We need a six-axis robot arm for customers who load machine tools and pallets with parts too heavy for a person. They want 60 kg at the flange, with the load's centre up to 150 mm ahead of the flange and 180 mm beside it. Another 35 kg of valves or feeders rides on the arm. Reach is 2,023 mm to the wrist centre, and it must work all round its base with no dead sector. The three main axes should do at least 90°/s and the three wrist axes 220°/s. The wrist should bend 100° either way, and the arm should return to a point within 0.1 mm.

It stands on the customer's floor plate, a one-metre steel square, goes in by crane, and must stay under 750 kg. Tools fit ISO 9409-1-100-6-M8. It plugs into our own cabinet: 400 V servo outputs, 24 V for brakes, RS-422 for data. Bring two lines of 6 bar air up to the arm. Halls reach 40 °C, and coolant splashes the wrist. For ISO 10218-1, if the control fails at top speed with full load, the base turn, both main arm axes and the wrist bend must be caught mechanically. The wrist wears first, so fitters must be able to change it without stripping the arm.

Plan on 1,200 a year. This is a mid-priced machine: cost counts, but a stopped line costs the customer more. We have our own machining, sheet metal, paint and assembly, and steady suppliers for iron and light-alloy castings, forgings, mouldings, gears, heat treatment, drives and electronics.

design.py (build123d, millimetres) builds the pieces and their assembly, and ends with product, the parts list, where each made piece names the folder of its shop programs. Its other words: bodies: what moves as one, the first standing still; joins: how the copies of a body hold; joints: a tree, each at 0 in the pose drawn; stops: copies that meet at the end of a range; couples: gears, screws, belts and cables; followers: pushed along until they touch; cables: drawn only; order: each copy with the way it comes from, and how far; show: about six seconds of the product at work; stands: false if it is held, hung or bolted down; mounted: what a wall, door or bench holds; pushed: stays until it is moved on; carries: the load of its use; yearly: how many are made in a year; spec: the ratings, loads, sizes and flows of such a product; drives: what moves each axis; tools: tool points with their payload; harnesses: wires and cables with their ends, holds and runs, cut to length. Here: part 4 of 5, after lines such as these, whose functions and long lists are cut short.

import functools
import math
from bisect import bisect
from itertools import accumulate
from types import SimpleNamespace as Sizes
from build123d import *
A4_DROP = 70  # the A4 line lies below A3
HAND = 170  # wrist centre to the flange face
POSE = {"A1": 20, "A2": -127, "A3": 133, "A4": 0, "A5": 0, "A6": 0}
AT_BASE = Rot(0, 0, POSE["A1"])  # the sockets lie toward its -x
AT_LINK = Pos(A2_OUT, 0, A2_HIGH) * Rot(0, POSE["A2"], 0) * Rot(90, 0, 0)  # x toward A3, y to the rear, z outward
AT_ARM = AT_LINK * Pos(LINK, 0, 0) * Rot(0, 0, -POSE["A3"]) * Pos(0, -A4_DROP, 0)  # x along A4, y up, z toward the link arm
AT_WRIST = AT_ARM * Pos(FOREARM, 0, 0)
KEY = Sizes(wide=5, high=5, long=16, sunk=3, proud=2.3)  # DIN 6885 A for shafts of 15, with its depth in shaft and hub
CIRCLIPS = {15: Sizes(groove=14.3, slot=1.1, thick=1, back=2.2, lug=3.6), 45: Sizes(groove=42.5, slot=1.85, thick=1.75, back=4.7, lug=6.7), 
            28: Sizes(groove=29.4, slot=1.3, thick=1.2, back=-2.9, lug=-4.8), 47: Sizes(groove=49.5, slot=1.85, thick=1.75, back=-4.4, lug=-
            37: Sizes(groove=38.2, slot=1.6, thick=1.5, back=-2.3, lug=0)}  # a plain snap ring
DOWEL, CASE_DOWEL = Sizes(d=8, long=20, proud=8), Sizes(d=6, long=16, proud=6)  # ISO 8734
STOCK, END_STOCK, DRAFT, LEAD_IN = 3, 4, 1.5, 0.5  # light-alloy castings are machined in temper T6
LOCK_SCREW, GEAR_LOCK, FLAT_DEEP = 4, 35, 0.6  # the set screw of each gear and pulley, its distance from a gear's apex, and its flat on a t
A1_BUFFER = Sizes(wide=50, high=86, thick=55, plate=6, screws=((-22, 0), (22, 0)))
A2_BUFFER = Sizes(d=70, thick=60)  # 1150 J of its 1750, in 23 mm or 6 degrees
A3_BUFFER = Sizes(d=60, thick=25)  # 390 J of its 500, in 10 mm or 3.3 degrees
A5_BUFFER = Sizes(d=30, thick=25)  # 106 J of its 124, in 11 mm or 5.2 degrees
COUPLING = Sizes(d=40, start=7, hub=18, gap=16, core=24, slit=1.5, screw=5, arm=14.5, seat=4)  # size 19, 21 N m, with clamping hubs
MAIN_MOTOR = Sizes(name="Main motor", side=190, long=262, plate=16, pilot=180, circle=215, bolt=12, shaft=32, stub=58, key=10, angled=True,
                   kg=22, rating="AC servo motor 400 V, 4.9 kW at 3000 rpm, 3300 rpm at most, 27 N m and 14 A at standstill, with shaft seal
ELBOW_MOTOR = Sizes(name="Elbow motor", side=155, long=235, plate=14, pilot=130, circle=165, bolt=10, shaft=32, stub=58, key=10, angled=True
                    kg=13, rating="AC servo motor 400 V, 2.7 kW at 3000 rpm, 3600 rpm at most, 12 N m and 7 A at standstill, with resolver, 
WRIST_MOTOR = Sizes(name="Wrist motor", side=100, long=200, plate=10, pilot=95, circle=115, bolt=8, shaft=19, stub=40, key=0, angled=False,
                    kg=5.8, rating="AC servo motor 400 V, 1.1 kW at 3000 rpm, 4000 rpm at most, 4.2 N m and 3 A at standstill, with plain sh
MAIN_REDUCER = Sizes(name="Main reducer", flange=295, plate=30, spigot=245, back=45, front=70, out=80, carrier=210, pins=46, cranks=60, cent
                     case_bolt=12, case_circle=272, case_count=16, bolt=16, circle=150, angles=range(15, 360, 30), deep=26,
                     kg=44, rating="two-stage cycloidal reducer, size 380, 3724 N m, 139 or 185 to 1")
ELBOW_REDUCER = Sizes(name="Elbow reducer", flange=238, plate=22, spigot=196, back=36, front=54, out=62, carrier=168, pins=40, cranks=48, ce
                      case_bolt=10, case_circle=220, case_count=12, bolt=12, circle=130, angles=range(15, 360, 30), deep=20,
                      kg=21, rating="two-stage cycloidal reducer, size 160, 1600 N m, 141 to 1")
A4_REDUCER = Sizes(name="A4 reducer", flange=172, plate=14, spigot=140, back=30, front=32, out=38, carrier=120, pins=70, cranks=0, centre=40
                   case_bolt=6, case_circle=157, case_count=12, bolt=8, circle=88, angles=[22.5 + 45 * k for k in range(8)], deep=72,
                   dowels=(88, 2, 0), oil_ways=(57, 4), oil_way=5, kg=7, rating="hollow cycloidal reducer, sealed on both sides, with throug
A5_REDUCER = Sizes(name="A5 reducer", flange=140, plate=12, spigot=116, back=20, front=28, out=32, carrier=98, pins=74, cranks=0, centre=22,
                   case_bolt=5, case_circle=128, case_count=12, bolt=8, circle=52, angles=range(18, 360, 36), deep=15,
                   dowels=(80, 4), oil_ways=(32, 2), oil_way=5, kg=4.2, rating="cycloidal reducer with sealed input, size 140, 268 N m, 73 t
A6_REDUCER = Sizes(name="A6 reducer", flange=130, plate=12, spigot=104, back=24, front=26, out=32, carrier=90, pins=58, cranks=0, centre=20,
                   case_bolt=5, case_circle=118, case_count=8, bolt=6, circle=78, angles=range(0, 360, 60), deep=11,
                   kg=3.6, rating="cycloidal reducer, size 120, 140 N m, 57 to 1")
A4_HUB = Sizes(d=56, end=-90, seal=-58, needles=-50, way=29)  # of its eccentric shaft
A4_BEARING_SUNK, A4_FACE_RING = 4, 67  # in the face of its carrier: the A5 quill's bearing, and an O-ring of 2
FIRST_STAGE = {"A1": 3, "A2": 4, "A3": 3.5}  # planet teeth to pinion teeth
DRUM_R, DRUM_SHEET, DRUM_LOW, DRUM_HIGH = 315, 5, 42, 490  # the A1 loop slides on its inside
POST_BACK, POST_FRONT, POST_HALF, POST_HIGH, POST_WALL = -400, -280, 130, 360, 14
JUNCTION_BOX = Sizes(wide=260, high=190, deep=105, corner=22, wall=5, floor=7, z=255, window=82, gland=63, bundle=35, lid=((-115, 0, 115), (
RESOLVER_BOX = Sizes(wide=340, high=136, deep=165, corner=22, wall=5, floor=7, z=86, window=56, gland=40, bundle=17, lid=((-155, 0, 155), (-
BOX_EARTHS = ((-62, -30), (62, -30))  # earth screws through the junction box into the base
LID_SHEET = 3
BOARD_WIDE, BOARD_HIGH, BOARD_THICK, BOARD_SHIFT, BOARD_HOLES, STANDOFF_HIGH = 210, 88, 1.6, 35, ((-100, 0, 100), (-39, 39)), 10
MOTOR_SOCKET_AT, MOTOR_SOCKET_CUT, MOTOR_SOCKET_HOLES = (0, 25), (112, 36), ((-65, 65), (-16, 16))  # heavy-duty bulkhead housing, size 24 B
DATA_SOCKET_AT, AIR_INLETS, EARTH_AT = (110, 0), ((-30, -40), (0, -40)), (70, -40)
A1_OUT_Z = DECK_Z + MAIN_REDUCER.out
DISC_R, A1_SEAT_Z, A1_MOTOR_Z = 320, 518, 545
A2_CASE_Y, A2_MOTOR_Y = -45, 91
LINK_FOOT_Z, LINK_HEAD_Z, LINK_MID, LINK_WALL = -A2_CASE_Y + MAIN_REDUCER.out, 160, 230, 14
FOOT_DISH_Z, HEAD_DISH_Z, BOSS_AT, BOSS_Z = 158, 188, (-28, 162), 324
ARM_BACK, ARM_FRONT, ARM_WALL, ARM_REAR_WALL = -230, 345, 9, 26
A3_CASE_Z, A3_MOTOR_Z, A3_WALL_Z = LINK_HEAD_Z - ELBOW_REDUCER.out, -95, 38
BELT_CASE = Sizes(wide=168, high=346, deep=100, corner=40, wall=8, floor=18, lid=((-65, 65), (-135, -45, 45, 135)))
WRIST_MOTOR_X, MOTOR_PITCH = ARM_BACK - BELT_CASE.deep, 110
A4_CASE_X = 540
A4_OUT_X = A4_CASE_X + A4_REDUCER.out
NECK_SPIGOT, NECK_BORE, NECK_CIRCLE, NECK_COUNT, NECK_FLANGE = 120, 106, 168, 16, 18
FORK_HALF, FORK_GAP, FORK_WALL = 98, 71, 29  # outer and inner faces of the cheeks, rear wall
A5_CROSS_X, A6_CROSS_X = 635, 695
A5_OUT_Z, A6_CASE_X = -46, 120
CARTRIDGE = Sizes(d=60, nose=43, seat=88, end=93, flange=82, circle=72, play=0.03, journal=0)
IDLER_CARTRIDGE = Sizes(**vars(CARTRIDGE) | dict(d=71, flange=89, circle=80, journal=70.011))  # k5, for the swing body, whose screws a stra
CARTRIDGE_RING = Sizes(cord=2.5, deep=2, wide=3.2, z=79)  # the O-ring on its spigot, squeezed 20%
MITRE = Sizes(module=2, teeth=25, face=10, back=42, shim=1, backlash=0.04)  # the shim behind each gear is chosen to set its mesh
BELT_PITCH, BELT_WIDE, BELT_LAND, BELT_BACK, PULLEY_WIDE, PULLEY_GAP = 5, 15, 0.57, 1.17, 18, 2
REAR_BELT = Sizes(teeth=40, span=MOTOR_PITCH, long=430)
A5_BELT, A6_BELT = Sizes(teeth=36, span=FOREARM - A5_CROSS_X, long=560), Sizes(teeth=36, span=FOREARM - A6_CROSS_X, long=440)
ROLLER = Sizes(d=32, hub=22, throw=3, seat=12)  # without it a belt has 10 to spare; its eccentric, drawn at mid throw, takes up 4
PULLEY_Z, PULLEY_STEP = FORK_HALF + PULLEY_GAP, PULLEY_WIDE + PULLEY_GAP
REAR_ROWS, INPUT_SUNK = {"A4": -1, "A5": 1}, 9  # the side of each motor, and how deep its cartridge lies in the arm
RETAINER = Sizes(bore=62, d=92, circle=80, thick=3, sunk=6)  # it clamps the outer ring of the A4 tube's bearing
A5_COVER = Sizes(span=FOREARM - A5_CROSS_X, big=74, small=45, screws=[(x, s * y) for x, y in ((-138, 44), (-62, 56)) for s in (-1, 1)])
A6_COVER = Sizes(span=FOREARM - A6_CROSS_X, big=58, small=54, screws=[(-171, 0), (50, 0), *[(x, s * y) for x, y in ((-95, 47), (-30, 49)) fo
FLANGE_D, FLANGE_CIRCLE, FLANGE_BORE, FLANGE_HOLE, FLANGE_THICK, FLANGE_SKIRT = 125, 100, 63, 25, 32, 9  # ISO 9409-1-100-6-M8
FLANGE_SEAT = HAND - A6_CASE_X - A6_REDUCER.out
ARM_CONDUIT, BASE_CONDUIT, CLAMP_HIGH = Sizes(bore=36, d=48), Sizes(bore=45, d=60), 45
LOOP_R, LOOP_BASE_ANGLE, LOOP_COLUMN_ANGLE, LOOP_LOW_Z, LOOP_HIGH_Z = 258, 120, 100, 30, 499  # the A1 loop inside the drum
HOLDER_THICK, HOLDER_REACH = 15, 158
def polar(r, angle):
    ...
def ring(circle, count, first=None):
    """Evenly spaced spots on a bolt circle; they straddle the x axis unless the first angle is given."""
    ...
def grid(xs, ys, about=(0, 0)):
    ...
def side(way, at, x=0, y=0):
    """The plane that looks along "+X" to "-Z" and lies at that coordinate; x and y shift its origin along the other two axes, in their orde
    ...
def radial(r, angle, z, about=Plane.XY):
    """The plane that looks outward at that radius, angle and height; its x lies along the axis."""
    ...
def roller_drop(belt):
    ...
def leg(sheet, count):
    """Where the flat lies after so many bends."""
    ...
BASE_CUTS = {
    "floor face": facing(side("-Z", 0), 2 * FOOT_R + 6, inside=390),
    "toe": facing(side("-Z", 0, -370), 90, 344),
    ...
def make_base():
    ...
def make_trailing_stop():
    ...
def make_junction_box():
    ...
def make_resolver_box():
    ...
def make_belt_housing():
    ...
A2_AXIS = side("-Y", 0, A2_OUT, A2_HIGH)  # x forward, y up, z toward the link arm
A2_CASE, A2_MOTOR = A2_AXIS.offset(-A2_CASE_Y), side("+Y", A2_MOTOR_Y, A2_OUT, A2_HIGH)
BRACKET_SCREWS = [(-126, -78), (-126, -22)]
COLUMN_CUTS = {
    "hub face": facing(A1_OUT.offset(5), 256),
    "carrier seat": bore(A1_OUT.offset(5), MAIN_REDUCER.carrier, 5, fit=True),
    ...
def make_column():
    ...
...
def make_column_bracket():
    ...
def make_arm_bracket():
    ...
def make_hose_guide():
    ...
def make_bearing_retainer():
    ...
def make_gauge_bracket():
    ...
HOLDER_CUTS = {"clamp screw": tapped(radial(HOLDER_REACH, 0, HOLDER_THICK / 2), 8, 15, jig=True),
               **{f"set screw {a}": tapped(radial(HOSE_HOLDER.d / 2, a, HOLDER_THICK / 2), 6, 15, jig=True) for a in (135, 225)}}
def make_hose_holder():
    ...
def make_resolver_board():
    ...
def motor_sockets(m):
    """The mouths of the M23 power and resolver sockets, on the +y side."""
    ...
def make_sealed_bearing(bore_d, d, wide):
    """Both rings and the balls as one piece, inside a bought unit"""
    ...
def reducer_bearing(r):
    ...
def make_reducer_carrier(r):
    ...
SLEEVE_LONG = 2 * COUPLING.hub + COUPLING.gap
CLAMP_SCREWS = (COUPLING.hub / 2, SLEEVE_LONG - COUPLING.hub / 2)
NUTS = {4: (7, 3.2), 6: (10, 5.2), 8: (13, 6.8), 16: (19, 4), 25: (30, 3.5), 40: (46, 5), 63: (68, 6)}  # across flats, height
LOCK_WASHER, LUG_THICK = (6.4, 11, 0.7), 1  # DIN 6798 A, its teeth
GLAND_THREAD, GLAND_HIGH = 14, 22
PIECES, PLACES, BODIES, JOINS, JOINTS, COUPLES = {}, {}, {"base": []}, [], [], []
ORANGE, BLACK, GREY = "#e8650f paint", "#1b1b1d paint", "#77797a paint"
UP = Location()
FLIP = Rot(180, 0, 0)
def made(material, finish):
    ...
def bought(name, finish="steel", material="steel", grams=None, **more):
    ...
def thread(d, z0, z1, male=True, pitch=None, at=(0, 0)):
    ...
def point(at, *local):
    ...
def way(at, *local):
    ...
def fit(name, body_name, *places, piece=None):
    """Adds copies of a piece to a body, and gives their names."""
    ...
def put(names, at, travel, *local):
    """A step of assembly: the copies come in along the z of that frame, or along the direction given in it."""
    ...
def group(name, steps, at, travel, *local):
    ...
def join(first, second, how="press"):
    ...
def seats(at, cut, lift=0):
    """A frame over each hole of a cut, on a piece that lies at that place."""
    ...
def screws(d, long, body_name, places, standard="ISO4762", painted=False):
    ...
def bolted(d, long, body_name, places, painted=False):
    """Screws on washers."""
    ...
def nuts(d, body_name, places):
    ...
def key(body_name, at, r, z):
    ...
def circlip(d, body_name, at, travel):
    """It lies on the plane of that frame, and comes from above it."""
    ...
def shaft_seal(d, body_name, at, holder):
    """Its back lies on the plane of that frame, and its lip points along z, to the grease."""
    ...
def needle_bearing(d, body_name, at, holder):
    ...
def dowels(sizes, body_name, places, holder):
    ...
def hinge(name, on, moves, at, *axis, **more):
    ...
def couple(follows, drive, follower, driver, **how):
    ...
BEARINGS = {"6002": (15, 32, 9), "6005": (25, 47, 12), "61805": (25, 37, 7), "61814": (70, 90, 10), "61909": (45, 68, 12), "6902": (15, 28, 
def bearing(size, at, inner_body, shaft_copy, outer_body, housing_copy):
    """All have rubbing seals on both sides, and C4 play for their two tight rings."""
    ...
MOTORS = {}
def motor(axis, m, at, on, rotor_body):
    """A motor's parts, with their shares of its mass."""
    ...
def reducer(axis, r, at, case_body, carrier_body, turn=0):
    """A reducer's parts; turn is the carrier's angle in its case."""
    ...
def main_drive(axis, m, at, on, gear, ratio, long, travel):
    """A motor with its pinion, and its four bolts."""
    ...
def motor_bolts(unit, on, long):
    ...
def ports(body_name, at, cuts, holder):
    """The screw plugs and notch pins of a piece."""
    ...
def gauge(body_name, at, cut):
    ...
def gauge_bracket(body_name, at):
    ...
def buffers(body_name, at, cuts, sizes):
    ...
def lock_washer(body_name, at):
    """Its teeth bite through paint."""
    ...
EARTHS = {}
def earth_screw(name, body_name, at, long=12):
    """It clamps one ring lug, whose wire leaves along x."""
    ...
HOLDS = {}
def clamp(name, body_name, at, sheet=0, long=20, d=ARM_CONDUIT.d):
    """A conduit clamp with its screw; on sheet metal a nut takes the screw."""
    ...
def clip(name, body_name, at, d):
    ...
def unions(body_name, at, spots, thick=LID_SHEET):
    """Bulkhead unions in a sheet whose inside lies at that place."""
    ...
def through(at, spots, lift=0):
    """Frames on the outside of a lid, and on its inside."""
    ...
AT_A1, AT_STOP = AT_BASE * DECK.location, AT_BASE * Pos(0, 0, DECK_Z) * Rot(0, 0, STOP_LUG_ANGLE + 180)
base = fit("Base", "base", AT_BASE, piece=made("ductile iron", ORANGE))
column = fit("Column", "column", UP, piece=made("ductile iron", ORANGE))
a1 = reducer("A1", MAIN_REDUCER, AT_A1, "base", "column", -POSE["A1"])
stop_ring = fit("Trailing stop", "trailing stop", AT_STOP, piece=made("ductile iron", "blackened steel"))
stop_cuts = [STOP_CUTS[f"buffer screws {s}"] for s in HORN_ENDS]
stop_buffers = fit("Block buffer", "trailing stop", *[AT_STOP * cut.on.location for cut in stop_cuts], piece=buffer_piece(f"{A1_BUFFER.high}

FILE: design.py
ORDER = [
    {"put": base}, *ports("base", AT_BASE, BASE_CUTS, base), *clamp("loop foot", "base", seats(AT_BASE, BASE_CUTS["loop clamp"])[0] * Rot(0, 0, LOOP_BASE_ANGLE - 90), d=BASE_CONDUIT.d),
    put(a1.o_ring, UP, 60), put(a1.all, UP, 100), screws(12, 50, "base", a1.case_seats),
    *group("trailing stop", [{"put": stop_ring}, *[step for copy, cut in zip(stop_buffers, stop_cuts) for step in (
        put([copy], AT_STOP * cut.on.location, 20), screws(8, 20, "trailing stop", seats(AT_STOP, cut, A1_BUFFER.plate)) | {"travel": 75})]], UP, 90),
    put(a1.face_ring, UP, 10),
    *group("column", [{"put": column}, *ports("column", UP, COLUMN_CUTS, column), *clamp("loop head", "column", seats(UP, COLUMN_CUTS["loop clamp"])[0] * Rot(0, 0, -LOOP_COLUMN_ANGLE - 90), d=BASE_CONDUIT.d)], UP, 120),
    screws(16, 60, "column", a1.carrier_seats(A1_SEAT_Z - A1_OUT_Z)),
    *main_drive("A1", MAIN_MOTOR, Pos(0, 0, A1_MOTOR_Z) * Rot(0, 0, -90) * FLIP, "column", a1, MAIN_REDUCER.pins * FIRST_STAGE["A1"], 35, 230),
]

# ---------------------------------------------------------------- A2 and the link arm
hinge("A2", "column", "link arm", A2_CASE.location, 0, 0, -1)
a2 = reducer("A2", MAIN_REDUCER, A2_CASE.location, "column", "link arm", -POSE["A2"])
link = fit("Link arm", "link arm", AT_LINK, piece=made("aluminium A356", ORANGE))
cap_seats = [seats(AT_LINK, LINK_CUTS[name])[0] for name in ("core hole 1", "core hole 2", "boss")]
ORDER += [
    *buffers("column", UP, COLUMN_CUTS, A2_BUFFER), put(a2.o_ring, AT_LINK, 90), put(a2.all, AT_LINK, 150), screws(12, 50, "column", a2.case_seats), put(a2.face_ring, AT_LINK, 10),
    *main_drive("A2", MAIN_MOTOR, A2_AXIS.offset(-A2_MOTOR_Y).location, "column", a2, -1 - MAIN_REDUCER.pins * FIRST_STAGE["A2"], 35, 170),
    *group("link arm", [{"put": link}, *ports("link arm", AT_LINK, LINK_CUTS, link),
                        *[put(join(fit("Core hole cap", "link arm", at, piece=bought("ribbed sealing cap for a 60 mm hole", "black plastic", "LDPE")), link), at, 15) for at in cap_seats]], AT_LINK, 80),
    *bolted(16, 60, "link arm", a2.carrier_seats(FOOT_DISH_Z - LINK_FOOT_Z), painted=True), *[gauge("column", UP, COLUMN_CUTS[f"{axis} gauge"]) for axis in ("A1", "A2")],
]

# ---------------------------------------------------------------- A3 and the arm
AT_A3 = AT_ARM * A3_CASE.location
hinge("A3", "link arm", "arm", AT_A3, 0, 0, -1)
a3 = reducer("A3", ELBOW_REDUCER, AT_A3, "arm", "link arm", POSE["A3"])
arm = fit("Arm housing", "arm", AT_ARM, piece=made("aluminium A356", ORANGE))
a3_seal = join(fit("Pinion seal", "arm", AT_ARM * Pos(0, A4_DROP, A3_WALL_Z - 7.5), piece=bought("rotary shaft seal 25 x 40 x 7, FKM", "black rubber", "rubber FKM")), arm)
breather = fit("Breather", "arm", *seats(AT_ARM, ARM_CUTS["breather"]), piece=bought("sintered breather plug M10", "stainless steel", threads=[thread(10, 0, -8)]))
ORDER += [
    *group("arm", [{"put": arm}, *ports("arm", AT_ARM, ARM_CUTS, arm), put(breather, AT_ARM, 14, 0, -1, 0), *buffers("arm", AT_ARM, ARM_CUTS, A3_BUFFER), put(a3_seal, AT_ARM, 130),
                   put(a3.o_ring, AT_ARM, 70), put(a3.all, AT_ARM, 130), screws(10, 40, "arm", a3.case_seats), put(a3.face_ring, AT_ARM, 10)], AT_ARM, 80, 0, 0, -1),
    *bolted(12, 50, "link arm", a3.carrier_seats(HEAD_DISH_Z - LINK_HEAD_Z), painted=True), gauge("arm", AT_ARM, ARM_CUTS["A3 gauge"]),
    *main_drive("A3", ELBOW_MOTOR, AT_ARM * A3_AXIS.offset(A3_MOTOR_Z).location * Rot(0, 0, -90), "arm", a3, 1 + ELBOW_REDUCER.pins * FIRST_STAGE["A3"], 30, 170),
]


# ---------------------------------------------------------------- the wrist, built and set on the bench: A4 and the two inner shafts
def along(x, y=0):
    """A frame on the arm whose z points along A4 and whose x points to the link arm."""
    return AT_ARM * side("+X", x, y).location


AHEAD, BEHIND = along(0), along(0) * FLIP
LOCKS, SHIM_OF = {}, {}


def hub(name, kind, body_name, at, bore_d, r, z, shaft_copy):
    """A gear or pulley, put on warm, with the set screw that bears on its key or flat."""
    tip = bore_d / 2 + (KEY.high - KEY.sunk if bore_d == 15 else -FLAT_DEEP)
    piece = bought(f"{kind}, bored {bore_d}{' with keyway' * (bore_d == 15)}", threads=[thread(LOCK_SCREW, 0, 0, False) | {"from": [r, 0, z], "to": [tip, 0, z]}])
    copy = join(fit(name, body_name, at, piece=piece), shaft_copy)
    LOCKS[copy[0]] = screws(LOCK_SCREW, LOCK_SCREW, body_name, [at * side("+X", tip + LOCK_SCREW, 0, z).location], "ISO4026") | {"travel": round(r - tip + 3)}
    return copy


def locked(hub_copy, *way_in):
    return [put(hub_copy, *way_in), LOCKS[hub_copy[0]]]


def gear(body_name, at, bore_d, shaft_copy):
    copy = hub(f"Mitre gear {bore_d}", "mitre gear, module 2, 25 teeth, hardened and lapped", body_name, at, bore_d, bore_d / 2 + 6.5, GEAR_LOCK, shaft_copy)
    SHIM_OF[copy[0]] = fit(f"Shim {bore_d}", body_name, at * Pos(0, 0, MITRE.back), piece=bought(f"shim ring {bore_d} x {SHIMS[bore_d][1]} x {MITRE.shim}, steel, DIN 988"))
    return copy


def pulley(teeth, bore_d, body_name, at, shaft_copy, outer=False):
    """On a frame whose z points outward; its flange lies on the inner side, or else on the outer."""
    return hub(f"Pulley {teeth}x{bore_d}", f"steel timing pulley 5 mm GT, {teeth} teeth, one flange", body_name, at * Pos(0, 0, PULLEY_WIDE) * FLIP if outer else at,
               bore_d, round(teeth * BELT_PITCH / (2 * math.pi), 1), PULLEY_WIDE / 2, shaft_copy)


def spacer(name, body_name, at):
    bore_d, d, long = SPACERS[name]
    return fit(name, body_name, at, piece=bought(f"ground spacer sleeve {bore_d:.0f} x {d} x {long:g}"))


def belt_drive(name, sizes, body_name, at, joint, first, second, foot=0):
    """The pulley of that joint, the slack belt, the other pulley, then the roller; at lies on the casting's face."""
    piece = bought(f"timing belt 5 mm GT, {BELT_WIDE} wide, endless, {sizes.long} long", "black rubber", "rubber", flexible=True)
    band, axle = fit(name, body_name, at * Pos(0, 0, foot + PULLEY_GAP), piece=piece), at * Pos(sizes.span / 2, -roller_drop(sizes), foot)
    kind, unit = "Tall tension roller" if foot else "Tension roller", bought(f"eccentric tension roller {ROLLER.d} x {PULLEY_STEP + foot} on a sealed ball bearing")
    eccentric, roller = fit(f"{kind} eccentric", body_name, axle, piece=unit), fit(kind, f"{joint} roller", axle, piece=unit)
    hinge(f"{joint} roller", body_name, f"{joint} roller", axle)
    couple(f"{joint} roller", joint, roller, first, belt=band[0], crossed=True)
    return Sizes(belt=band[0], steps=[*locked(first, at, 60), put(band, at, 60), *locked(second, at, 60), put(eccentric + roller, at, 45),
                                      screws(8, 25 + foot, body_name, [axle * Pos(ROLLER.throw, 0, ROLLER.seat)])])


def cartridge(name, body_name, at, shaft_name, sizes, c=CARTRIDGE):
    """A cartridge with its shaft in two bearings; z points out of the casting. Those of the cross shafts are sealed."""
    housing = fit("Bearing cartridge" if c is CARTRIDGE else "Idler cartridge", body_name, at, piece=made("aluminium 7075-T6", "aluminium"))
    spindle = fit(shaft_name, name, at * Pos(0, 0, sizes.start), piece=made("steel C45", "steel"))
    inner, outer = (bearing("6002", at * Pos(0, 0, z), name, spindle, body_name, housing) for z in (c.nose, c.end - 9))
    o_ring = {"bought": f"ORING {cartridge_groove(c)[0]}x{CARTRIDGE_RING.cord}", "material": "rubber NBR"}
    seals = [put(shaft_seal(19, body_name, at * Pos(0, 0, SEAL_FLOOR) * FLIP, housing), at, 22, 0, 0, -1),
             put(fit(f"Cartridge O-ring {c.d}", body_name, at * Pos(0, 0, CARTRIDGE_RING.z), piece=o_ring), at, 42, 0, 0, -1)] if sizes is CROSS_SHAFT else []
    return Sizes(housing=housing, spindle=spindle, screws=screws(4, 12, body_name, [at * Pos(*spot, c.end) for spot in ring(c.circle, 4)]),
                 steps=[{"put": housing}, *seals, put(inner, at, 15, 0, 0, -1), put(spindle, at, 80), put(outer, at, 75), circlip(15, name, at * Pos(0, 0, c.end), 70)])


hinge("A4", "arm", "fork", along(A4_CASE_X), 0, 0, -1)
hinge("A4 input", "arm", "A4 input", along(ARM_BACK))
hinge("A5 shaft", "fork", "A5 shaft", along(A4_OUT_X))
hinge("A6 shaft", "fork", "A6 shaft", along(A5_CROSS_X))
a4 = reducer("A4", A4_REDUCER, along(A4_CASE_X), "arm", "fork")
neck = fit("Wrist housing", "arm", along(ARM_FRONT), piece=made("aluminium A356", ORANGE))
fork = fit("Wrist fork", "fork", AT_ARM, piece=made("aluminium A356", ORANGE))
quill = fit("A5 quill", "A5 shaft", along(QUILL_X), piece=made("bearing steel 100Cr6", "steel"))
stub = fit("A6 stub", "A6 shaft", along(STUB_X), piece=made("bearing steel 100Cr6", "steel"))
nose = join(fit("Nose sleeve", "A5 shaft", along(NOSE.x), piece=made("steel C45", "steel")), quill)
a5_driver, a6_driver = gear("A5 shaft", along(A5_CROSS_X) * FLIP, 25, quill), gear("A6 shaft", along(A6_CROSS_X) * FLIP, 15, stub)
couple("A4 input", "A4", a4.input, a4.carrier, ratio=A4_REDUCER.pins - 1, unit=True)
WRIST_ORDER = [
    {"put": neck},
    *group("A4 gear", [{"put": a4.all}, put(needle_bearing(25, "A4 input", along(A4_CASE_X + A4_HUB.needles), a4.input), BEHIND, 55),
                       put(shaft_seal(25, "A4 input", along(A4_CASE_X + A4_HUB.seal), a4.input), BEHIND, 45)], AHEAD, 100),
    screws(6, 25, "arm", a4.case_seats), a4.dowels,
    *group("A5 quill", [{"put": quill}, put(needle_bearing(12, "A5 shaft", along(QUILL_X), quill), BEHIND, 15),
                        put(bearing("6005", along(QUILL_BEARING_X), "A5 shaft", quill, "fork", a4.carrier), AHEAD, 80)], AHEAD, 140),
    circlip(47, "fork", along(A4_OUT_X - A4_BEARING_SUNK), 65), put(spacer("Quill spacer", "A5 shaft", along(A4_OUT_X - A4_BEARING_SUNK)), AHEAD, 65),
    put(SHIM_OF[a5_driver[0]], AHEAD, 45), *locked(a5_driver, AHEAD, 45),
    *group("nose sleeve", [{"put": nose}, put(shaft_seal(15, "A5 shaft", along(NOSE.x + NOSE.web), nose), AHEAD, 25)], AHEAD, 20),
    *group("A6 stub", [{"put": stub}, circlip(15, "A6 shaft", along(NOSE.x + NOSE.seat - CIRCLIPS[15].thick), 45),
                       put(bearing("6902", along(NOSE.x + NOSE.seat), "A6 shaft", stub, "A5 shaft", nose), AHEAD, 45)], AHEAD, 240),
    circlip(28, "A5 shaft", along(NOSE.x + NOSE.groove), 45), put(spacer("Stub spacer", "A6 shaft", along(NOSE.x + NOSE.groove)), AHEAD, 45),
    put(SHIM_OF[a6_driver[0]], AHEAD, 45), key("A6 shaft", along(STUB_X), 7.5, A6_STUB.keys[0]), *locked(a6_driver, AHEAD, 30),
    put(a4.face_ring, AHEAD, 110), put(fork, AHEAD, 125),
    screws(8, 90, "fork", [at * FLIP for at in a4.carrier_seats(-A4_REDUCER.deep)]) | {"travel": 270},  # from behind, through the wrist housing
]

# ---------------------------------------------------------------- A5 and A6
AT_A5, AT_A6 = AT_WRIST * Pos(0, 0, A5_CASE_Z) * Rot(0, 0, 180), AT_WRIST * A6_CASE.location * Rot(0, 0, 180)
AT_FLANGE = AT_A6 * Pos(0, 0, HAND - A6_CASE_X)
hinge("A5", "fork", "swing", AT_A5, 0, 0, -1)
hinge("A6", "swing", "flange", AT_A6, 0, 0, -1)
hinge("A5 input", "fork", "A5 input", AT_A5)
hinge("A6 input", "swing", "A6 input", AT_A6)
a5, a6 = reducer("A5", A5_REDUCER, AT_A5, "fork", "swing"), reducer("A6", A6_REDUCER, AT_A6, "swing", "flange")
swing = fit("Swing body", "swing", AT_WRIST, piece=made("aluminium A356", ORANGE))
a6_gear = gear("A6 input", AT_A6 * Pos(0, 0, -A6_CASE_X), 15, a6.input)


def cross_drive(name, at, on, c=CARTRIDGE):
    """A cartridge with a gear; at lies on the apex of the gears."""
    unit = cartridge(name, "fork", at, "Cross shaft", CROSS_SHAFT, c)
    unit.gear = gear(name, at, 15, unit.spindle)
    hinge(name, on, name, at * Pos(0, 0, CARTRIDGE.nose), 0, 0, way(at)[1] / way(AT_ARM)[1])
    unit.steps = [*group(name, [*unit.steps, put(SHIM_OF[unit.gear[0]], at, 30, 0, 0, -1), *[key(name, at, 7.5, CROSS_SHAFT.start + z) for z in CROSS_SHAFT.keys],
                                *locked(unit.gear, at, 30, 0, 0, -1)], at, 90), unit.screws]
    return unit


AT_A5_CROSS, AT_A6_CROSS, OUT_TO_BELT = AT_ARM * Pos(A5_CROSS_X, 0, 0) * Rot(0, 180, 0), AT_ARM * Pos(A6_CROSS_X, 0, 0), Pos(0, 0, PULLEY_Z)
a5_cross, a6_cross, a6_idler = cross_drive("A5 cross shaft", AT_A5_CROSS, "fork"), cross_drive("A6 cross shaft", AT_A6_CROSS, "fork"), cross_drive("A6 idler", AT_WRIST, "swing", IDLER_CARTRIDGE)
a5_pulleys = (pulley(A5_BELT.teeth, 15, "A5 cross shaft", AT_A5_CROSS * OUT_TO_BELT, a5_cross.spindle),
              pulley(A5_BELT.teeth, 15, "A5 input", AT_WRIST * Rot(0, 180, 0) * OUT_TO_BELT, a5.input, outer=True))
a6_pulleys = (pulley(A6_BELT.teeth, 15, "A6 idler", AT_WRIST * OUT_TO_BELT, a6_idler.spindle),
              pulley(A6_BELT.teeth, 15, "A6 cross shaft", AT_A6_CROSS * OUT_TO_BELT, a6_cross.spindle, outer=True))
a5_belt = belt_drive("A5 wrist belt", A5_BELT, "fork", AT_ARM * WRIST_BELTS["A5"].location, "A5 cross shaft", *a5_pulleys)
a6_belt = belt_drive("A6 wrist belt", A6_BELT, "fork", AT_ARM * WRIST_BELTS["A6"].location, "A6 idler", *a6_pulleys)
couple("A5 input", "A5", a5.input, a5.carrier, ratio=A5_REDUCER.pins - 1, unit=True)
couple("A5 cross shaft", "A5 input", *a5_pulleys, belt=a5_belt.belt)
couple("A5 shaft", "A5 cross shaft", a5_driver, a5_cross.gear, ratio=-1)
couple("A6 input", "A6", a6.input, a6.carrier, ratio=A6_REDUCER.pins - 1, unit=True)
couple("A6 idler", "A6 input", a6_idler.gear, a6_gear, ratio=-1)
couple("A6 cross shaft", "A6 idler", *a6_pulleys[::-1], belt=a6_belt.belt)
couple("A6 shaft", "A6 cross shaft", a6_driver, a6_cross.gear, ratio=1)
flange = fit("Tool flange", "flange", AT_FLANGE, piece=made("alloy steel 42CrMo4", "blackened steel"))
flange_cover = join(fit("Flange end cover", "flange", AT_FLANGE * Pos(0, 0, -FLANGE_SEAT), piece=bought(f"sealing end cover {FLANGE_HOLE} x 7, NBR on steel", "black rubber", "rubber NBR")), flange)
WRIST_ORDER += [
    *buffers("fork", AT_ARM, FORK_CUTS, A5_BUFFER),
    *group("swing body", [{"put": swing}, *ports("swing", AT_WRIST, SWING_CUTS, swing),
                          put(bearing("61814", AT_WRIST * Pos(0, 0, CARTRIDGE.nose), "fork", a6_idler.housing, "swing", swing), AT_WRIST, 25),
                          put(shaft_seal(70, "swing", AT_WRIST * Pos(0, 0, SWING_SIDE - LEAD_IN) * FLIP, swing), AT_WRIST, 15)], AHEAD, 160),
    *group("A5 gear", [{"put": a5.all}, a5.dowels], AT_WRIST, 70, 0, 0, -1), screws(5, 22, "fork", [at * Pos(0, 0, -A5_REDUCER.plate) * FLIP for at in a5.case_seats]),
    *[step | {"travel": 165} for step in bolted(8, 25, "swing", a5.carrier_seats(SWING_FLOOR - A5_OUT_Z))],  # straight through the idler's seat
    *a5_cross.steps, *a6_cross.steps, *a6_idler.steps, key("A5 input", AT_A5, 7.5, -PULLEY_Z - PULLEY_WIDE / 2 - A5_CASE_Z), *a5_belt.steps, *a6_belt.steps,
    *group("A6 gear", [{"put": a6.all}, put(SHIM_OF[a6_gear[0]], BEHIND, 30), key("A6 input", AT_A6, 7.5, GEAR_KEY - A6_CASE_X), *locked(a6_gear, BEHIND, 30)], AHEAD, 110),
    screws(5, 25, "swing", a6.case_seats),
    put(flange, AHEAD, 20), screws(6, 20, "flange", a6.carrier_seats(FLANGE_SEAT - FLANGE_SUNK)), put(flange_cover, AHEAD, 25), *ports("flange", AT_FLANGE, FLANGE_CUTS, flange),
    *ports("fork", AT_ARM, FORK_CUTS, fork), gauge("fork", AT_ARM, FORK_CUTS["A5 gauge"]),
    *gauge_bracket("arm", along(ARM_FRONT) * NECK_CUTS["bracket flat"].on.location), *gauge_bracket("swing", AT_WRIST * SWING_CUTS["bracket flat"].on.location),
]
for name, cover, at in (("Right belt cover", A6_COVER, AT_WRIST * Pos(0, 0, FORK_HALF)), ("Left belt cover", A5_COVER, AT_WRIST * FLIP * Pos(0, 0, FORK_HALF))):
    WRIST_ORDER += [put(fit(name, "fork", at, piece=made("aluminium A356", ORANGE)), at, 35), screws(4, 25, "fork", [at * Pos(*spot, COVER_SEAT) for spot in cover.screws])]

# ---------------------------------------------------------------- the back of the arm: A4 below, A6 in line, A5 above
# Both belts run between bearings in the arm, and are set in the open; the motors plug in afterwards and bear no belt pull.
AT_RETAINER = along(ARM_BACK + RETAINER.sunk) * FLIP
a4_tube = fit("A4 drive tube", "A4 input", along(A4_TUBE.start), piece=made("alloy steel 42CrMo4", "steel"))
a5_tube = fit("A5 drive tube", "A5 shaft", along(A5_TUBE.start), piece=made("alloy steel 42CrMo4", "steel"))
a6_rod = fit("A6 drive rod", "A6 shaft", along(A6_ROD.start), piece=made("alloy steel 42CrMo4", "steel"))
AT_TUBE_BEARING = along(A4_TUBE.start + TUBE_BEARING_Z)
ORDER += [
    *group("A4 tube", [{"put": a4_tube}, circlip(45, "A4 input", AT_RETAINER * Pos(0, 0, -BEARINGS["61909"][2] - CIRCLIPS[45].thick), 45),
                       put(bearing("61909", AT_RETAINER * FLIP, "A4 input", a4_tube, "arm", arm), BEHIND, 50), circlip(45, "A4 input", AT_RETAINER, 30)], BEHIND, 730),
    *group("A5 tube", [{"put": a5_tube}, put(bearing("61805", AT_TUBE_BEARING, "A5 shaft", a5_tube, "A4 input", a4_tube), BEHIND, 40)], BEHIND, 740),
    circlip(37, "A4 input", AT_TUBE_BEARING * FLIP, 30), put(spacer("Pulley spacer", "A5 shaft", AT_TUBE_BEARING * FLIP), BEHIND, 30),
    put(fit("Bearing retainer", "arm", AT_RETAINER, piece=made("mild steel S235", "zinc steel")), BEHIND, 70),
    screws(4, 12, "arm", seats(AT_ARM, ARM_CUTS["retainer screws"], RETAINER.thick), "ISO7380"),
]


def clamped(name, kind, body_name, at, heights, *shafts):
    """A coupling or its hub, and the screws that draw it tight on its shafts."""
    tapped_holes = [thread(COUPLING.screw, 0, 0, False) | {"from": [-COUPLING.arm, COUPLING.slit / 2, z], "to": [-COUPLING.arm, 13, z]} for z in heights]
    copy = join(fit(name, body_name, at, piece=bought(kind, "aluminium", "aluminium", threads=tapped_holes)), shafts, "clamp")
    return copy, screws(COUPLING.screw, 12, body_name, [at * side("-Y", -COUPLING.seat, -COUPLING.arm, z).location for z in heights])


def jaw_hub(bore_d, body_name, at, shaft_copy):
    copy, screw = clamped(f"Jaw hub {bore_d}", f"clamping hub of a backlash-free jaw coupling, size 19, bored {bore_d}", body_name, at, CLAMP_SCREWS[:1], *shaft_copy)
    return [put(copy, at, 40), screw]


for tier, (axis, driven, tube_copy, d) in enumerate((("A4", "A4 input", a4_tube, 45), ("A5", "A5 shaft", a5_tube, 25))):
    face, rotor_body = AT_ARM * REAR_BELTS[axis].location, f"{axis} rotor"
    at = face * Pos(MOTOR_PITCH, 0, -INPUT_SUNK - CARTRIDGE.seat) * Rot(0, 0, 180)
    unit = cartridge(rotor_body, "arm", at, "Input shaft", INPUT_SHAFT)
    wheel = pulley(REAR_BELT.teeth, d, driven, along(ARM_BACK - PULLEY_GAP - tier * PULLEY_STEP) * FLIP, tube_copy)
    pinion = pulley(REAR_BELT.teeth, 15, rotor_body, at * Pos(0, 0, INPUT_SHAFT.start + INPUT_SHAFT.keys[tier] - PULLEY_WIDE / 2), unit.spindle, outer=True)
    drive = belt_drive("Motor belt", REAR_BELT, "arm", face, driven, wheel, pinion, tier * PULLEY_STEP)
    hinge(rotor_body, "arm", rotor_body, at * Pos(0, 0, CARTRIDGE.end) * FLIP)
    couple(rotor_body, driven, pinion, wheel, belt=drive.belt)
    ORDER += [*group(f"{axis} input shaft", [*unit.steps, circlip(15, rotor_body, at * Pos(0, 0, CARTRIDGE.nose) * FLIP, 10),
                                             key(rotor_body, at, 7.5, INPUT_SHAFT.start + INPUT_SHAFT.keys[tier])], at, 70), unit.screws, *drive.steps,
              *jaw_hub(15, rotor_body, along(WRIST_MOTOR_X + COUPLING.start + SLEEVE_LONG, REAR_ROWS[axis] * MOTOR_PITCH) * Rot(0, 0, -90) * FLIP, unit.spindle)]
ORDER += [
    dowels(CASE_DOWEL, "arm", seats(AT_ARM, ARM_CUTS["belt housing dowels"]), arm), put(fit("Belt housing", "arm", along(WRIST_MOTOR_X), piece=made("aluminium A356", ORANGE)), BEHIND, 80),
    screws(8, 120, "arm", [along(WRIST_MOTOR_X) * Pos(*spot) * FLIP for spot in grid(*BELT_CASE.lid)]),
]
for axis, row in (*REAR_ROWS.items(), ("A6", 0)):
    at, rotor_body = along(WRIST_MOTOR_X, row * MOTOR_PITCH) * Rot(0, 0, 90), f"{axis} rotor" if row else "A6 shaft"
    unit, on_shaft = motor(axis, WRIST_MOTOR, at, "arm", rotor_body), at * Pos(0, 0, COUPLING.start)
    if row:  # the spider takes up the offset between the motor and its input shaft
        spider = fit("Coupling spider", rotor_body, on_shaft * Pos(0, 0, COUPLING.hub), piece=bought("jaw coupling spider, size 19, 98 Shore A, 21 N m, bored 20", "red plastic", "polyurethane rubber"))
        steps = [*jaw_hub(WRIST_MOTOR.shaft, rotor_body, on_shaft, unit.rotor), put(spider, at, 25)]
    else:  # the slender rod needs no spider, and the motor's bearings locate it
        sleeve, sleeve_screws = clamped("Clamp coupling", "slit clamp coupling, bored 19 and 15", rotor_body, on_shaft, CLAMP_SCREWS, *unit.rotor, *a6_rod)
        steps = [put(sleeve, at, 40), put(a6_rod, at, 25), sleeve_screws]
    ORDER += [*group(f"{axis} drive", [{"put": unit.all}, *steps], BEHIND, 70 if row else 790), motor_bolts(unit, "arm", 25)]

# The wrist goes on last, onto the three splines, and comes off with all else in place.
ORDER += [*[step for step in WRIST_ORDER if "group" in step], *group("wrist", [step for step in WRIST_ORDER if "group" not in step], AHEAD, 150)]
for k in range(NECK_COUNT):  # each is laid into its flute from the side
    at = along(ARM_FRONT + NECK_FLANGE) * Rot(0, 0, 360 * (k + 0.5) / NECK_COUNT) * Pos(NECK_CIRCLE / 2, 0)
    ORDER += [{"put": step["put"], "path": [way(at, 0, 0, 38), way(at, 25, 0, 0)]} for step in bolted(8, 35, "arm", [at])]

# ---------------------------------------------------------------- brackets and clamps of the harness
ON_COLUMN_BRACKET = Pos(BRACKET_SCREWS[0][0], (BRACKET_SCREWS[0][1] + BRACKET_SCREWS[1][1]) / 2, A1_MOTOR_Z) * Rot(0, 0, 180)
# The holder is the user's: while A6 points it at the forearm, A5 must stay within 95 degrees on that side.
AT_HOLDER = AT_FLANGE * Pos(0, 0, -HOLDER_THICK - 3) * Rot(0, 0, 90)
guide_bolts = [AT_ARM * IN_GUIDE * Pos(*spot) for spot in GUIDE_BOLTS]

ORDER += [
    put(fit("Column bracket", "column", ON_COLUMN_BRACKET, piece=made("mild steel S235", ORANGE)), UP, 30), screws(8, 20, "column", seats(UP, COLUMN_CUTS["bracket screws"], COLUMN_BRACKET.thick)),
    *clamp("column back", "column", ON_COLUMN_BRACKET * leg(COLUMN_BRACKET, 2) * Pos(*COLUMN_BRACKET.holes[0][1][-1]) * FLIP * Rot(0, 0, -90), COLUMN_BRACKET.thick),
    *clip("column clip", "column", seats(UP, COLUMN_CUTS["cable clip"])[0] * Rot(0, 0, -60), 24),
    *[step for name, at in zip(("link foot", "link head"), seats(AT_LINK, LINK_CUTS["clamps"])) for step in clamp(name, "link arm", at)],
    *clip("arm clip", "arm", seats(AT_ARM, ARM_CUTS["cable clip"])[0], 24),
    *[step for name, at in zip(("column earth 1", "column earth 2"), seats(UP, COLUMN_CUTS["earth screws"])) for step in earth_screw(name, "column", at * Rot(0, 0, 170))],
    *earth_screw("link earth", "link arm", seats(AT_LINK, LINK_CUTS["earth screw"])[0]),
    *group("arm bracket", [{"put": fit("Arm bracket", "arm", AT_ARM * ON_LOAD_PAD, piece=made("structural steel S355", "zinc steel"))},
                           *unions("arm", AT_ARM * ON_UPRIGHT * Pos(0, 0, ARM_BRACKET.thick) * FLIP, [(x, -y) for x, y in AIR_OUTLETS], ARM_BRACKET.thick)], AT_ARM * ON_LOAD_PAD, 10),
    screws(8, 20, "arm", seats(AT_ARM, ARM_CUTS["load pad screws"], ARM_BRACKET.thick)),
    *clamp("elbow", "arm", seats(AT_ARM, ARM_CUTS["elbow clamp"], ARM_BRACKET.thick)[0] * Rot(0, 0, 142), long=25),
    *group("hose guide", [{"put": fit("Hose guide", "arm", AT_ARM * IN_GUIDE, piece=made("aluminium 5052-H32", "#d9d9de paint"))},
                          *[step for name, spot in zip(("guide rear", "guide front"), GUIDE_CLAMPS)
                            for step in clamp(name, "arm", AT_ARM * IN_GUIDE * leg(HOSE_GUIDE, 1) * Pos(*spot, HOSE_GUIDE.thick) * Rot(0, 0, 90), HOSE_GUIDE.thick)]], AT_ARM, 100, 0, 1, 0),
    screws(8, 16, "arm", [at * Pos(0, 0, -ARM_BRACKET.thick) * FLIP for at in guide_bolts]), nuts(8, "arm", [at * Pos(0, 0, HOSE_GUIDE.thick) for at in guide_bolts]),
    put(fit("Hose holder", "flange", AT_HOLDER, piece=made("aluminium 6061-T6", "aluminium")), AHEAD, 25),
    *[screws(6, 12, "flange", seats(AT_HOLDER, cut), "ISO4026") for name, cut in HOLDER_CUTS.items() if name.startswith("set")],
    *clamp("flange", "flange", seats(AT_HOLDER, HOLDER_CUTS["clamp screw"])[0]),
]

# ---------------------------------------------------------------- the boxes on the post, and the drum
AT_JUNCTION, AT_RESOLVER = (AT_BASE * Plane((POST_BACK, 0, box.z), x_dir=(0, -1, 0), z_dir=(-1, 0, 0)).location for box in (JUNCTION_BOX, RESOLVER_BOX))
IN_JUNCTION_LID, IN_RESOLVER_LID = AT_JUNCTION * Pos(0, 0, JUNCTION_BOX.deep), AT_RESOLVER * Pos(0, 0, RESOLVER_BOX.deep)
AT_BOARD = IN_RESOLVER_LID * Pos(-BOARD_SHIFT, 0, -STANDOFF_HIGH) * FLIP
for name, box, at, finish in (("Junction box", JUNCTION_BOX, AT_JUNCTION, GREY), ("Resolver box", RESOLVER_BOX, AT_RESOLVER, BLACK)):
    tub = fit(name, "base", at, piece=made("aluminium A356", finish))
    gland = fit(name.replace("box", "gland"), "base", at * FLIP, piece=bought(f"split EMC cable gland M{box.gland}x1.5 with a multi-hole insert, IP65", "nickel", "brass",
                                                                              threads=[thread(box.gland, 0, -GLAND_THREAD, pitch=1.5)]))
    HOLDS[name.lower()] = {"by": gland[0], "at": point(at, 0, 0, -GLAND_HIGH / 2), "along": way(at, 0, 0, -1)}
    ORDER += [*group(name.lower(), [{"put": tub}, put(gland, at * FLIP, 20), nuts(box.gland, "base", [at * Pos(0, 0, box.floor)])], at, 30),
              screws(6, 16, "base", [at * Pos(*spot, box.floor) for spot in grid(*box.feet)])]
for name, spot in zip(("base earth 1", "base earth 2"), BOX_EARTHS):
    ORDER += earth_screw(name, "base", AT_JUNCTION * Pos(*spot, JUNCTION_BOX.floor) * Rot(0, 0, 90), 20)
socket_bolts, earth_bolt = through(IN_JUNCTION_LID, grid(*MOTOR_SOCKET_HOLES, MOTOR_SOCKET_AT), 5), through(IN_JUNCTION_LID, [EARTH_AT])
earth_stud = screws(6, 20, "base", earth_bolt[0])
ON_WASHER = earth_bolt[1][0] * Pos(0, 0, LOCK_WASHER[2])
UNDER_LUG = ON_WASHER * Pos(0, 0, NUTS[6][1])
data_socket, board_posts = through(IN_RESOLVER_LID, [DATA_SOCKET_AT]), through(IN_RESOLVER_LID, BOARD_SPOTS)
ORDER += [
    *group("junction lid", [
        {"put": fit("Junction lid", "base", IN_JUNCTION_LID, piece=made("aluminium 5052-H32", GREY))},
        put(fit("Motor socket", "base", *through(IN_JUNCTION_LID, [MOTOR_SOCKET_AT])[0], piece=bought("heavy-duty bulkhead socket, size 24 B, 36 contacts, 690 V 25 A", GREY, "aluminium", 380)), AT_JUNCTION, 25),
        screws(4, 12, "base", socket_bolts[0]), nuts(4, "base", socket_bolts[1]),
        earth_stud, lock_washer("base", earth_bolt[1][0]), nuts(6, "base", [ON_WASHER]), nuts(6, "base", [UNDER_LUG * Pos(0, 0, LUG_THICK)]),
        *unions("base", IN_JUNCTION_LID, AIR_INLETS)], AT_JUNCTION, 40),
    screws(5, 12, "base", through(IN_JUNCTION_LID, grid(*JUNCTION_BOX.lid))[0], "ISO7380"),
    *group("resolver lid", [
        {"put": fit("Resolver lid", "base", IN_RESOLVER_LID, piece=made("aluminium 5052-H32", BLACK))},
        put(fit("Data socket", "base", *data_socket[0], piece=bought("M23 signal socket, 12 contacts, single-hole mount M25x1.5", "nickel", "brass", 60, threads=[thread(25, 0, -14, pitch=1.5)])), AT_RESOLVER, 25),
        nuts(25, "base", data_socket[1]),
        put(fit("Standoff", "base", *board_posts[1], piece=bought("hexagon standoff M3 x 10, tapped through", "brass", "brass", threads=[thread(3, 0, STANDOFF_HIGH, False)])), AT_BOARD, 10),
        screws(3, 8, "base", board_posts[0]), put(fit("Resolver board", "base", AT_BOARD, piece=made("FR4", "green")), AT_BOARD, 20),
        screws(3, 6, "base", [at * Pos(0, 0, STANDOFF_HIGH + BOARD_THICK) for at in board_posts[1]])], AT_RESOLVER, 50),
    screws(5, 12, "base", through(IN_RESOLVER_LID, grid(*RESOLVER_BOX.lid))[0], "ISO7380"),
    put(fit("Duct lid", "base", AT_BASE * Pos(0, 0, POST_HIGH), piece=made("aluminium 5052-H32", ORANGE)), UP, 10), screws(5, 12, "base", seats(AT_BASE, BASE_CUTS["duct lid screws"], LID_SHEET), "ISO7380"),
]


def drum_screws(hand, spots):
    """The first screw of each half earths it."""
    steps = []
    for spot in spots:
        at, bonded = AT_BASE * radial(DRUM_R, hand * spot[0], spot[1]).location, spot == DRUM_HOLES[0]
        steps += [*([lock_washer("base", at)] if bonded else []), screws(6, 12, "base", [at * Pos(0, 0, LOCK_WASHER[2] * bonded)], "ISO7380")]
    return steps


ORDER += [
    *group("left drum", [{"put": fit("Left drum half", "base", AT_BASE, piece=made("aluminium 5052-H32", BLACK))},
                         put(fit("Drum strap", "base", AT_BASE, AT_BASE * Rot(0, 0, 180), piece=made("mild steel S235", BLACK)), UP, 45), *drum_screws(1, DRUM_HOLES[-2:])], AT_BASE, 120, 0, 1, 0),
    *drum_screws(1, DRUM_HOLES[:-2]), put(fit("Right drum half", "base", AT_BASE, piece=made("aluminium 5052-H32", BLACK)), AT_BASE, 120, 0, -1, 0), *drum_screws(-1, DRUM_HOLES),
]

# ================================================================ wiring
# The cabinet is left out. It holds the supply (3 x 400 V, 25 A), six servo amplifiers, the brake driver, and the two-channel stop circuit,
# which takes the amplifiers' torque away and lets the brakes close.
# The amplifier of A1 must be set to limit it to 95 degrees a second, also when the control fails: the blocks of its trailing stop are sized for that.
# Motor socket: for each axis U, V, W from its amplifier (13 A for A1, 12 A for A2, 7 A for A3, 3 A for A4 to A6), earth, and 24 V 1 A for its brake,
#   by one screened six-core cable to the motor's M23 power socket.
# Data socket: 24 V 0.5 A and two RS-422 pairs to J7 of the resolver board, which makes 12 V and 3.3 V of it.
# J1 to J6 of that board: excitation, sine, cosine and winding temperature of each axis, by four screened twisted pairs to the motor's M23 signal socket.
# Screens: each is clamped all round in the gland of its box, and in its motor's plug.
# Earth: from the motor socket to the lid, and to box and base; from there to the column, and on to the link arm. The arm has the earth cores of its four motors.
# Air: two lines of 6 bar, from the junction box to the unions on the arm bracket.
POWER_CORES = (("U", "1", "black"), ("V", "5", "brown"), ("W", "2", "grey"), ("PE", "3", "green-yellow"), ("BRAKE+", "4", "red"), ("BRAKE-", "6", "blue"))
SIGNAL_CORES = (("EXC{}+", "10", "white"), ("EXC{}-", "7", "brown"), ("SIN{}+", "1", "green"), ("SIN{}-", "2", "yellow"), ("COS{}+", "11", "grey"), ("COS{}-", "12", "pink"), ("PTC{}", "8", "blue"), ("GND", "9", "red"))
MOTOR_CABLES = {"A1": (4, 13), "A2": (4, 12), "A3": (1.5, 7), "A4": (0.75, 3), "A5": (0.75, 3), "A6": (0.75, 3)}  # mm2, A
CONTACTS = {"A1": (-8, 120), "A2": (8, 120), "A3": (-24, 122), "A4": (24, 122), "A5": (-40, 128), "A6": (40, 128)}  # place along the insert, length of the stripped cores
STRIP_Z = 19  # the jackets of the motor cables end just behind the gland
on_base, on_arm = functools.partial(point, AT_BASE), functools.partial(point, AT_ARM)


def end(copy, by, at, **more):
    return {"on": copy, "by": by, "at": point(at), "out": way(at), "row": way(at, 1, 0, 0), **more}


def breakout(at, *along):
    return {"at": point(at), "along": way(at, *Vector(along).normalized())}


LOOP_FOLD = -8
LOOP_RISE = (LOOP_HIGH_Z - LOOP_LOW_Z) / 2 - CLAMP_HIGH
A1_LOOP = [*[on_base(*polar(LOOP_R, a), LOOP_LOW_Z + CLAMP_HIGH) for a in (90, 60, 30)],
           *[on_base(*polar(LOOP_R, LOOP_FOLD - math.degrees(u / LOOP_R)), (LOOP_LOW_Z + LOOP_HIGH_Z) / 2 + z) for u, z in (polar(LOOP_RISE, a) for a in range(-90, 91, 30))],
           *[on_base(*polar(LOOP_R, a), LOOP_HIGH_Z - CLAMP_HIGH) for a in (20, 50)]]
INSERT = IN_JUNCTION_LID * Pos(*MOTOR_SOCKET_AT, LID_SHEET - 16) * FLIP

ENDS, LEADS, TAILS = {}, [], []
for number, (axis, (section_mm2, amps)) in enumerate(MOTOR_CABLES.items(), 1):
    unit = MOTORS[axis]
    power, signal = (unit.at * mouth.location for mouth in motor_sockets(unit.m))
    ENDS |= {f"{axis} power": end(unit.housing[0], "M23 6", power, keyed="axis label and lead length"), f"{axis} signal": end(unit.cap[0], "M23 12", signal, keyed="axis label and lead length"),
             f"{axis} contacts": end("Motor socket-1", "ferrule", INSERT * Pos(CONTACTS[axis][0], 0, 0),
                                     pins={pin: point(INSERT, *spot, 0) for (_, pin, _), spot in zip(POWER_CORES, grid((-4, 4), (-9, 0, 9), (CONTACTS[axis][0], 0)))}),
             f"{axis} strip": {"by": "strip", "at": point(AT_JUNCTION, 0, 0, STRIP_Z), "along": way(AT_JUNCTION)},
             f"{axis} input": {"board": "Resolver board-1", "ref": f"J{number}", "keyed": "axis label"}}
    cores = [["PE" if net == "PE" else f"{axis} {net}", pin, pin, colour, {"PE": 0, "BR": 1}.get(net[:2], amps)] for net, pin, colour in POWER_CORES]
    TAILS += [[net, f"{axis} contacts.{pin}", f"{axis} strip.{pin}", f"{section_mm2} mm2 {colour} flex 600 V", load] for net, pin, _, colour, load in cores]
    LEADS += [{"kind": f"6x{section_mm2} screened robot cable", "from": f"{axis} strip", "to": f"{axis} power", "cores": cores},
              {"kind": "4x2x0.14 screened twisted-pair robot cable", "from": f"{axis} input", "to": f"{axis} signal",
               "cores": [[net.format(number), str(k), pin, colour, 0.05] for k, (net, pin, colour) in enumerate(SIGNAL_CORES, 1)]}]
for line in (1, 2):
    ENDS |= {f"air {place} {line}": end(f"Air union-{k}", "fitting", PLACES["Air union"][k - 1] * Pos(0, 0, -16) * FLIP) for place, k in (("in", line + 2), ("out", line))}
    LEADS += [{"kind": "PU hose 8x6", "d": 8, "from": f"air in {line}", "to": f"air out {line}"}]
WRIST_LEADS = {"A5 power": 455, "A5 signal": 490, "A6 power": 510, "A6 signal": 535, "A4 power": 600, "A4 signal": 620}

CABLE_SET = {
    "name": "Cable set", "after": EARTHS["base earth 2"]["on"], "ends": ENDS | {name: lug_end for name, lug_end in EARTHS.items() if name != "base earth 1"}, "cables": LEADS,
    "wires": TAILS + [["PE", f"{a}.1", f"{b}.1", "4 mm2 green-yellow flex"] for a, b in (("base earth 2", "column earth 1"), ("column earth 2", "link earth"))],
    "holds": {**{name: hold for name, hold in HOLDS.items() if name not in ("guide rear", "guide front", "flange")},
              "post": breakout(AT_BASE * Pos(-225, 120, 100), 5, 8, -3), "disc": breakout(Pos(-262, 135, 585), -5, -4, 7)},
    "runs": [
        *[[f"{axis} contacts", long, f"{axis} strip", STRIP_Z + GLAND_HIGH / 2, "junction box"] for axis, (_, long) in CONTACTS.items()], *[[f"air in {line}", 155, point(AT_JUNCTION, x, -45, 42), point(AT_JUNCTION, 0, -3, 16), "junction box"] for line, x in ((1, -40), (2, 25))],
        *[[f"{axis} input", long, "resolver box"] for axis, long in zip(MOTOR_CABLES, (230, 215, 205, 202, 202, 205))],
        ["base earth 2", 150, point(AT_JUNCTION, 55, 25, 35), "junction box"], ["disc", 185, "column earth 1"], ["disc", 165, "column earth 2"], ["link foot", 165, point(AT_LINK, 270, -66, 322), "link earth"],
        {"cover": "braid", "via": ["junction box", 280, on_base(-305, 18, 228), on_base(-262, 65, 145), "post"]}, {"cover": "braid", "via": ["resolver box", 220, on_base(-320, 12, 95), "post"]},
        {"cover": f"conduit {BASE_CONDUIT.bore}", "via": ["post", 146, "loop foot", 1560, *A1_LOOP, "loop head", 300, [-185, 188, 500], "disc"]},
        {"cover": f"conduit {ARM_CONDUIT.bore}",
         "via": ["disc", 250, "column back", 1220, [-250, -250, 640], [0, -345, 570], [220, -365, 590], [345, -365, 730], [335, -345, 880], "link foot", 490, "link head",
                 1000, [-110, -360, 1500], [-70, -370, 1640], [90, -320, 1650], [190, -150, 1595], "elbow"]},
        ["disc", 445, [-280, 150, 700], [-200, 225, 740], [-125, 170, 712], "A1 power"], ["disc", 445, [-285, 130, 720], [-200, 190, 790], [-125, 150, 772], "A1 signal"],
        {"cover": "braid", "via": ["disc", 725, [-295, 160, 690], [-215, 275, 690], [-60, 250, 570], [50, 180, 560], "column clip"]},
        ["column clip", 390, [150, 220, 820], "A2 power"], ["column clip", 410, [160, 270, 820], "A2 signal"],
        ["elbow", 405, on_arm(175, 185, -90), on_arm(135, 250, -165), on_arm(108, 235, -232), "A3 power"], ["elbow", 430, on_arm(175, 180, -100), on_arm(130, 235, -215), on_arm(106, 220, -288), "A3 signal"],
        {"cover": "braid", "via": ["elbow", 495, on_arm(140, 190, -58), on_arm(-30, 220, -45), "arm clip"]},
        *[["arm clip", long, on_arm(-330, 205, -100), point(Pos(ENDS[name]["at"]), 25, 145, 58), name] for name, long in WRIST_LEADS.items()],
        *[["elbow", long, on_arm(170, 195, -40), on_arm(80, 225, -12), point(Pos(ENDS[f"air out {line}"]["at"]), 18, -58, 0), f"air out {line}"] for line, long in ((1, 365), (2, 330))],
    ]}
DATA_LEAD = {
    "name": "Data lead", "after": "Resolver board-1",
    "ends": {"board": {"board": "Resolver board-1", "ref": "J7"},
             "socket": end("Data socket-1", "solder", data_socket[1][0] * Pos(0, 0, 11), pins={str(k): point(data_socket[1][0], *spot, 11) for k, spot in enumerate(ring(12, 6), 1)})},
    "runs": [{"via": ["board", 135, point(IN_RESOLVER_LID, 75, -12, -65), "socket"], "cover": "twisted"}],
    "wires": [[net, f"board.{k}", f"socket.{k}", f"AWG22 {colour}", 0.5 if k < 3 else 0.05]
              for k, (net, colour) in enumerate((("+24V", "red"), ("GND", "black"), ("TX+", "white"), ("TX-", "brown"), ("RX+", "green"), ("RX-", "yellow")), 1)]}
EARTH_LEAD = {
    "name": "Earth lead", "after": "Nut M6-1",
    "ends": {"stud": end(earth_stud["put"][0], "ring M6", UNDER_LUG * Rot(0, -90, 0)), "socket": end("Motor socket-1", "ferrule", INSERT * Pos(52, 12, 0))},
    "runs": [["stud", 90, point(IN_JUNCTION_LID, 40, -30, -30), "socket"]], "wires": [["PE", "stud.1", "socket.1", "6 mm2 green-yellow flex"]]}
FRAME_BOND = {
    "name": "Frame bond", "after": EARTHS["base earth 1"]["on"], "ends": {"base": EARTHS["base earth 1"], "socket": end("Motor socket-1", "ferrule", INSERT * Pos(-52, 12, 0))},
    "runs": [["base", 190, point(AT_JUNCTION, -85, 35, 22), point(AT_JUNCTION, -95, 10, 50), "socket"]], "wires": [["PE", "base.1", "socket.1", "6 mm2 green-yellow flex"]]}
HARNESSES = [CABLE_SET, DATA_LEAD, EARTH_LEAD, FRAME_BOND]


def held(body_name, name):
    return [body_name, HOLDS[name]["at"], HOLDS[name]["along"]]


def led(body_name, at, *points):
    """Points of a hose, each heading from the one before to the one after."""
    return [[body_name, point(at, *here), way(at, *(Vector(after) - Vector(before)).normalized())] for before, here, after in zip(points[:1] + points, points, points[1:] + points[-1:])]


def coiled(d, finish, shift, turns=3):
    """Each turn lies on the one before, and is a little smaller."""
    spots = [Vector(spot) for spot in COIL * turns]
    points = [tuple(spot + shift + (COIL_AXIS * (d + 3) + (spots[-1] - spot) * d / 300) * k / len(COIL)) for k, spot in enumerate(spots)]
    return {"d": d, "finish": finish, "through": led("column", UP, *points)}


# The user's tool hose slides in the guide, and limits how far the wrist may wind up; its two air lines hang free until a tool is fitted.
HOSE_MOUTH = (-75, 275, -170)
COIL = [(-160, 90, 835), (-360, 50, 815), (-510, -70, 715), (-545, -190, 585), (-440, -300, 460), (-260, -335, 425), (-90, -335, 490), (15, -200, 620), (35, -135, 770), (-5, -50, 838)]
COIL_AXIS = Vector(0, -0.7, 0.7)
CABLES = [
    {"d": ARM_CONDUIT.d - 3, "finish": "black plastic",
     "through": [*led("arm", AT_ARM, HOSE_MOUTH, (-180, 250, -165), (-230, 270, -105), (-160, 325, -58)), held("arm", "guide rear"), held("arm", "guide front"),
                 *led("arm", AT_ARM, (310, 238, -62), (385, 130, -130), (480, 20, -170)), *led("fork", AT_ARM, (680, 30, -175), (800, 130, -100)), held("flange", "flange")]},
    *[{"d": 8, "finish": finish, "through": [["arm", point(at, 0, 0, 16), way(at)], ["arm", on_arm(*HOSE_MOUTH), way(AT_ARM, -1, 0, 0)]]}
      for at, finish in zip(PLACES["Air union"][:2], ("blue plastic", "black plastic"))],
    {"d": 8, "finish": "blue plastic", "through": [held("flange", "flange"), *led("flange", AT_ARM, (1085, 160, 5), (1110, 50, 10), (1075, -70, 10), (1010, -160, 10))]},
    {"d": 8, "finish": "black plastic", "through": [held("flange", "flange"), *led("flange", AT_ARM, (1050, 165, -5), (1062, 70, -10), (1045, -20, -10), (1020, -75, -10))]},
    coiled(20, "black rubber", (0, 0, 0)), coiled(11, "grey plastic", (-16, -20, 2)),
]


def copies(name, piece):
    return [place * piece for place in PLACES[name]]


if __name__ == "__main__":
    assembly = Compound(children=[
        *copies("Base", make_base()),  # Base
        *copies("Column", make_column()),  # Column
        *copies("Trailing stop", make_trailing_stop()),  # Trailing stop
        *copies("Link arm", make_link_arm()),  # Link arm
        *copies("Arm housing", make_arm_housing()),  # Arm housing
        *copies("Wrist housing", make_wrist_housing()),  # Wrist housing
        *copies("Wrist fork", make_wrist_fork()),  # Wrist fork
        *copies("A4 drive tube", make_a4_drive_tube()),  # A4 drive tube
        *copies("A5 drive tube", make_a5_drive_tube()),  # A5 drive tube
        *copies("A6 drive rod", make_a6_drive_rod()),  # A6 drive rod
        *copies("A5 quill", make_a5_quill()),  # A5 quill
        *copies("A6 stub", make_a6_stub()),  # A6 stub
        *copies("Swing body", make_swing_body()),  # Swing body
        *copies("Bearing cartridge", make_bearing_cartridge()),  # Bearing cartridge
        *copies("Idler cartridge", make_idler_cartridge()),  # Idler cartridge
        *copies("Cross shaft", make_cross_shaft()),  # Cross shaft
        *copies("Input shaft", make_input_shaft()),  # Input shaft
        *copies("Nose sleeve", make_nose_sleeve()),  # Nose sleeve
        *copies("Bearing retainer", make_bearing_retainer()),  # Bearing retainer
        *copies("Gauge bracket", make_gauge_bracket()),  # Gauge bracket
        *copies("Notch pin", make_notch_pin()),  # Notch pin
        *copies("Tool flange", make_tool_flange()),  # Tool flange
        *copies("Right belt cover", make_right_belt_cover()),  # Right belt cover
        *copies("Left belt cover", make_left_belt_cover()),  # Left belt cover
        *copies("Belt housing", make_belt_housing()),  # Belt housing
        *copies("Column bracket", make_column_bracket()),  # Column bracket
        *copies("Arm bracket", make_arm_bracket()),  # Arm bracket
        *copies("Hose guide", make_hose_guide()),  # Hose guide
        *copies("Hose holder", make_hose_holder()),  # Hose holder
        *copies("Junction box", make_junction_box()),  # Junction box
        *copies("Resolver box", make_resolver_box()),  # Resolver box
        *copies("Junction lid", make_junction_lid()),  # Junction lid
        *copies("Resolver lid", make_resolver_lid()),  # Resolver lid
        *copies("Resolver board", make_resolver_board()),  # Resolver board
        *copies("Duct lid", make_duct_lid()),  # Duct lid
        *copies("Left drum half", make_left_drum_half()),  # Left drum half
        *copies("Drum strap", make_drum_strap()),  # Drum strap
        *copies("Right drum half", make_right_drum_half()),  # Right drum half
        *copies("A4 reducer bearing", make_sealed_bearing(*reducer_bearing(A4_REDUCER))),  # A4 reducer bearing
        *copies("A4 reducer carrier", make_reducer_carrier(A4_REDUCER)),  # A4 reducer carrier
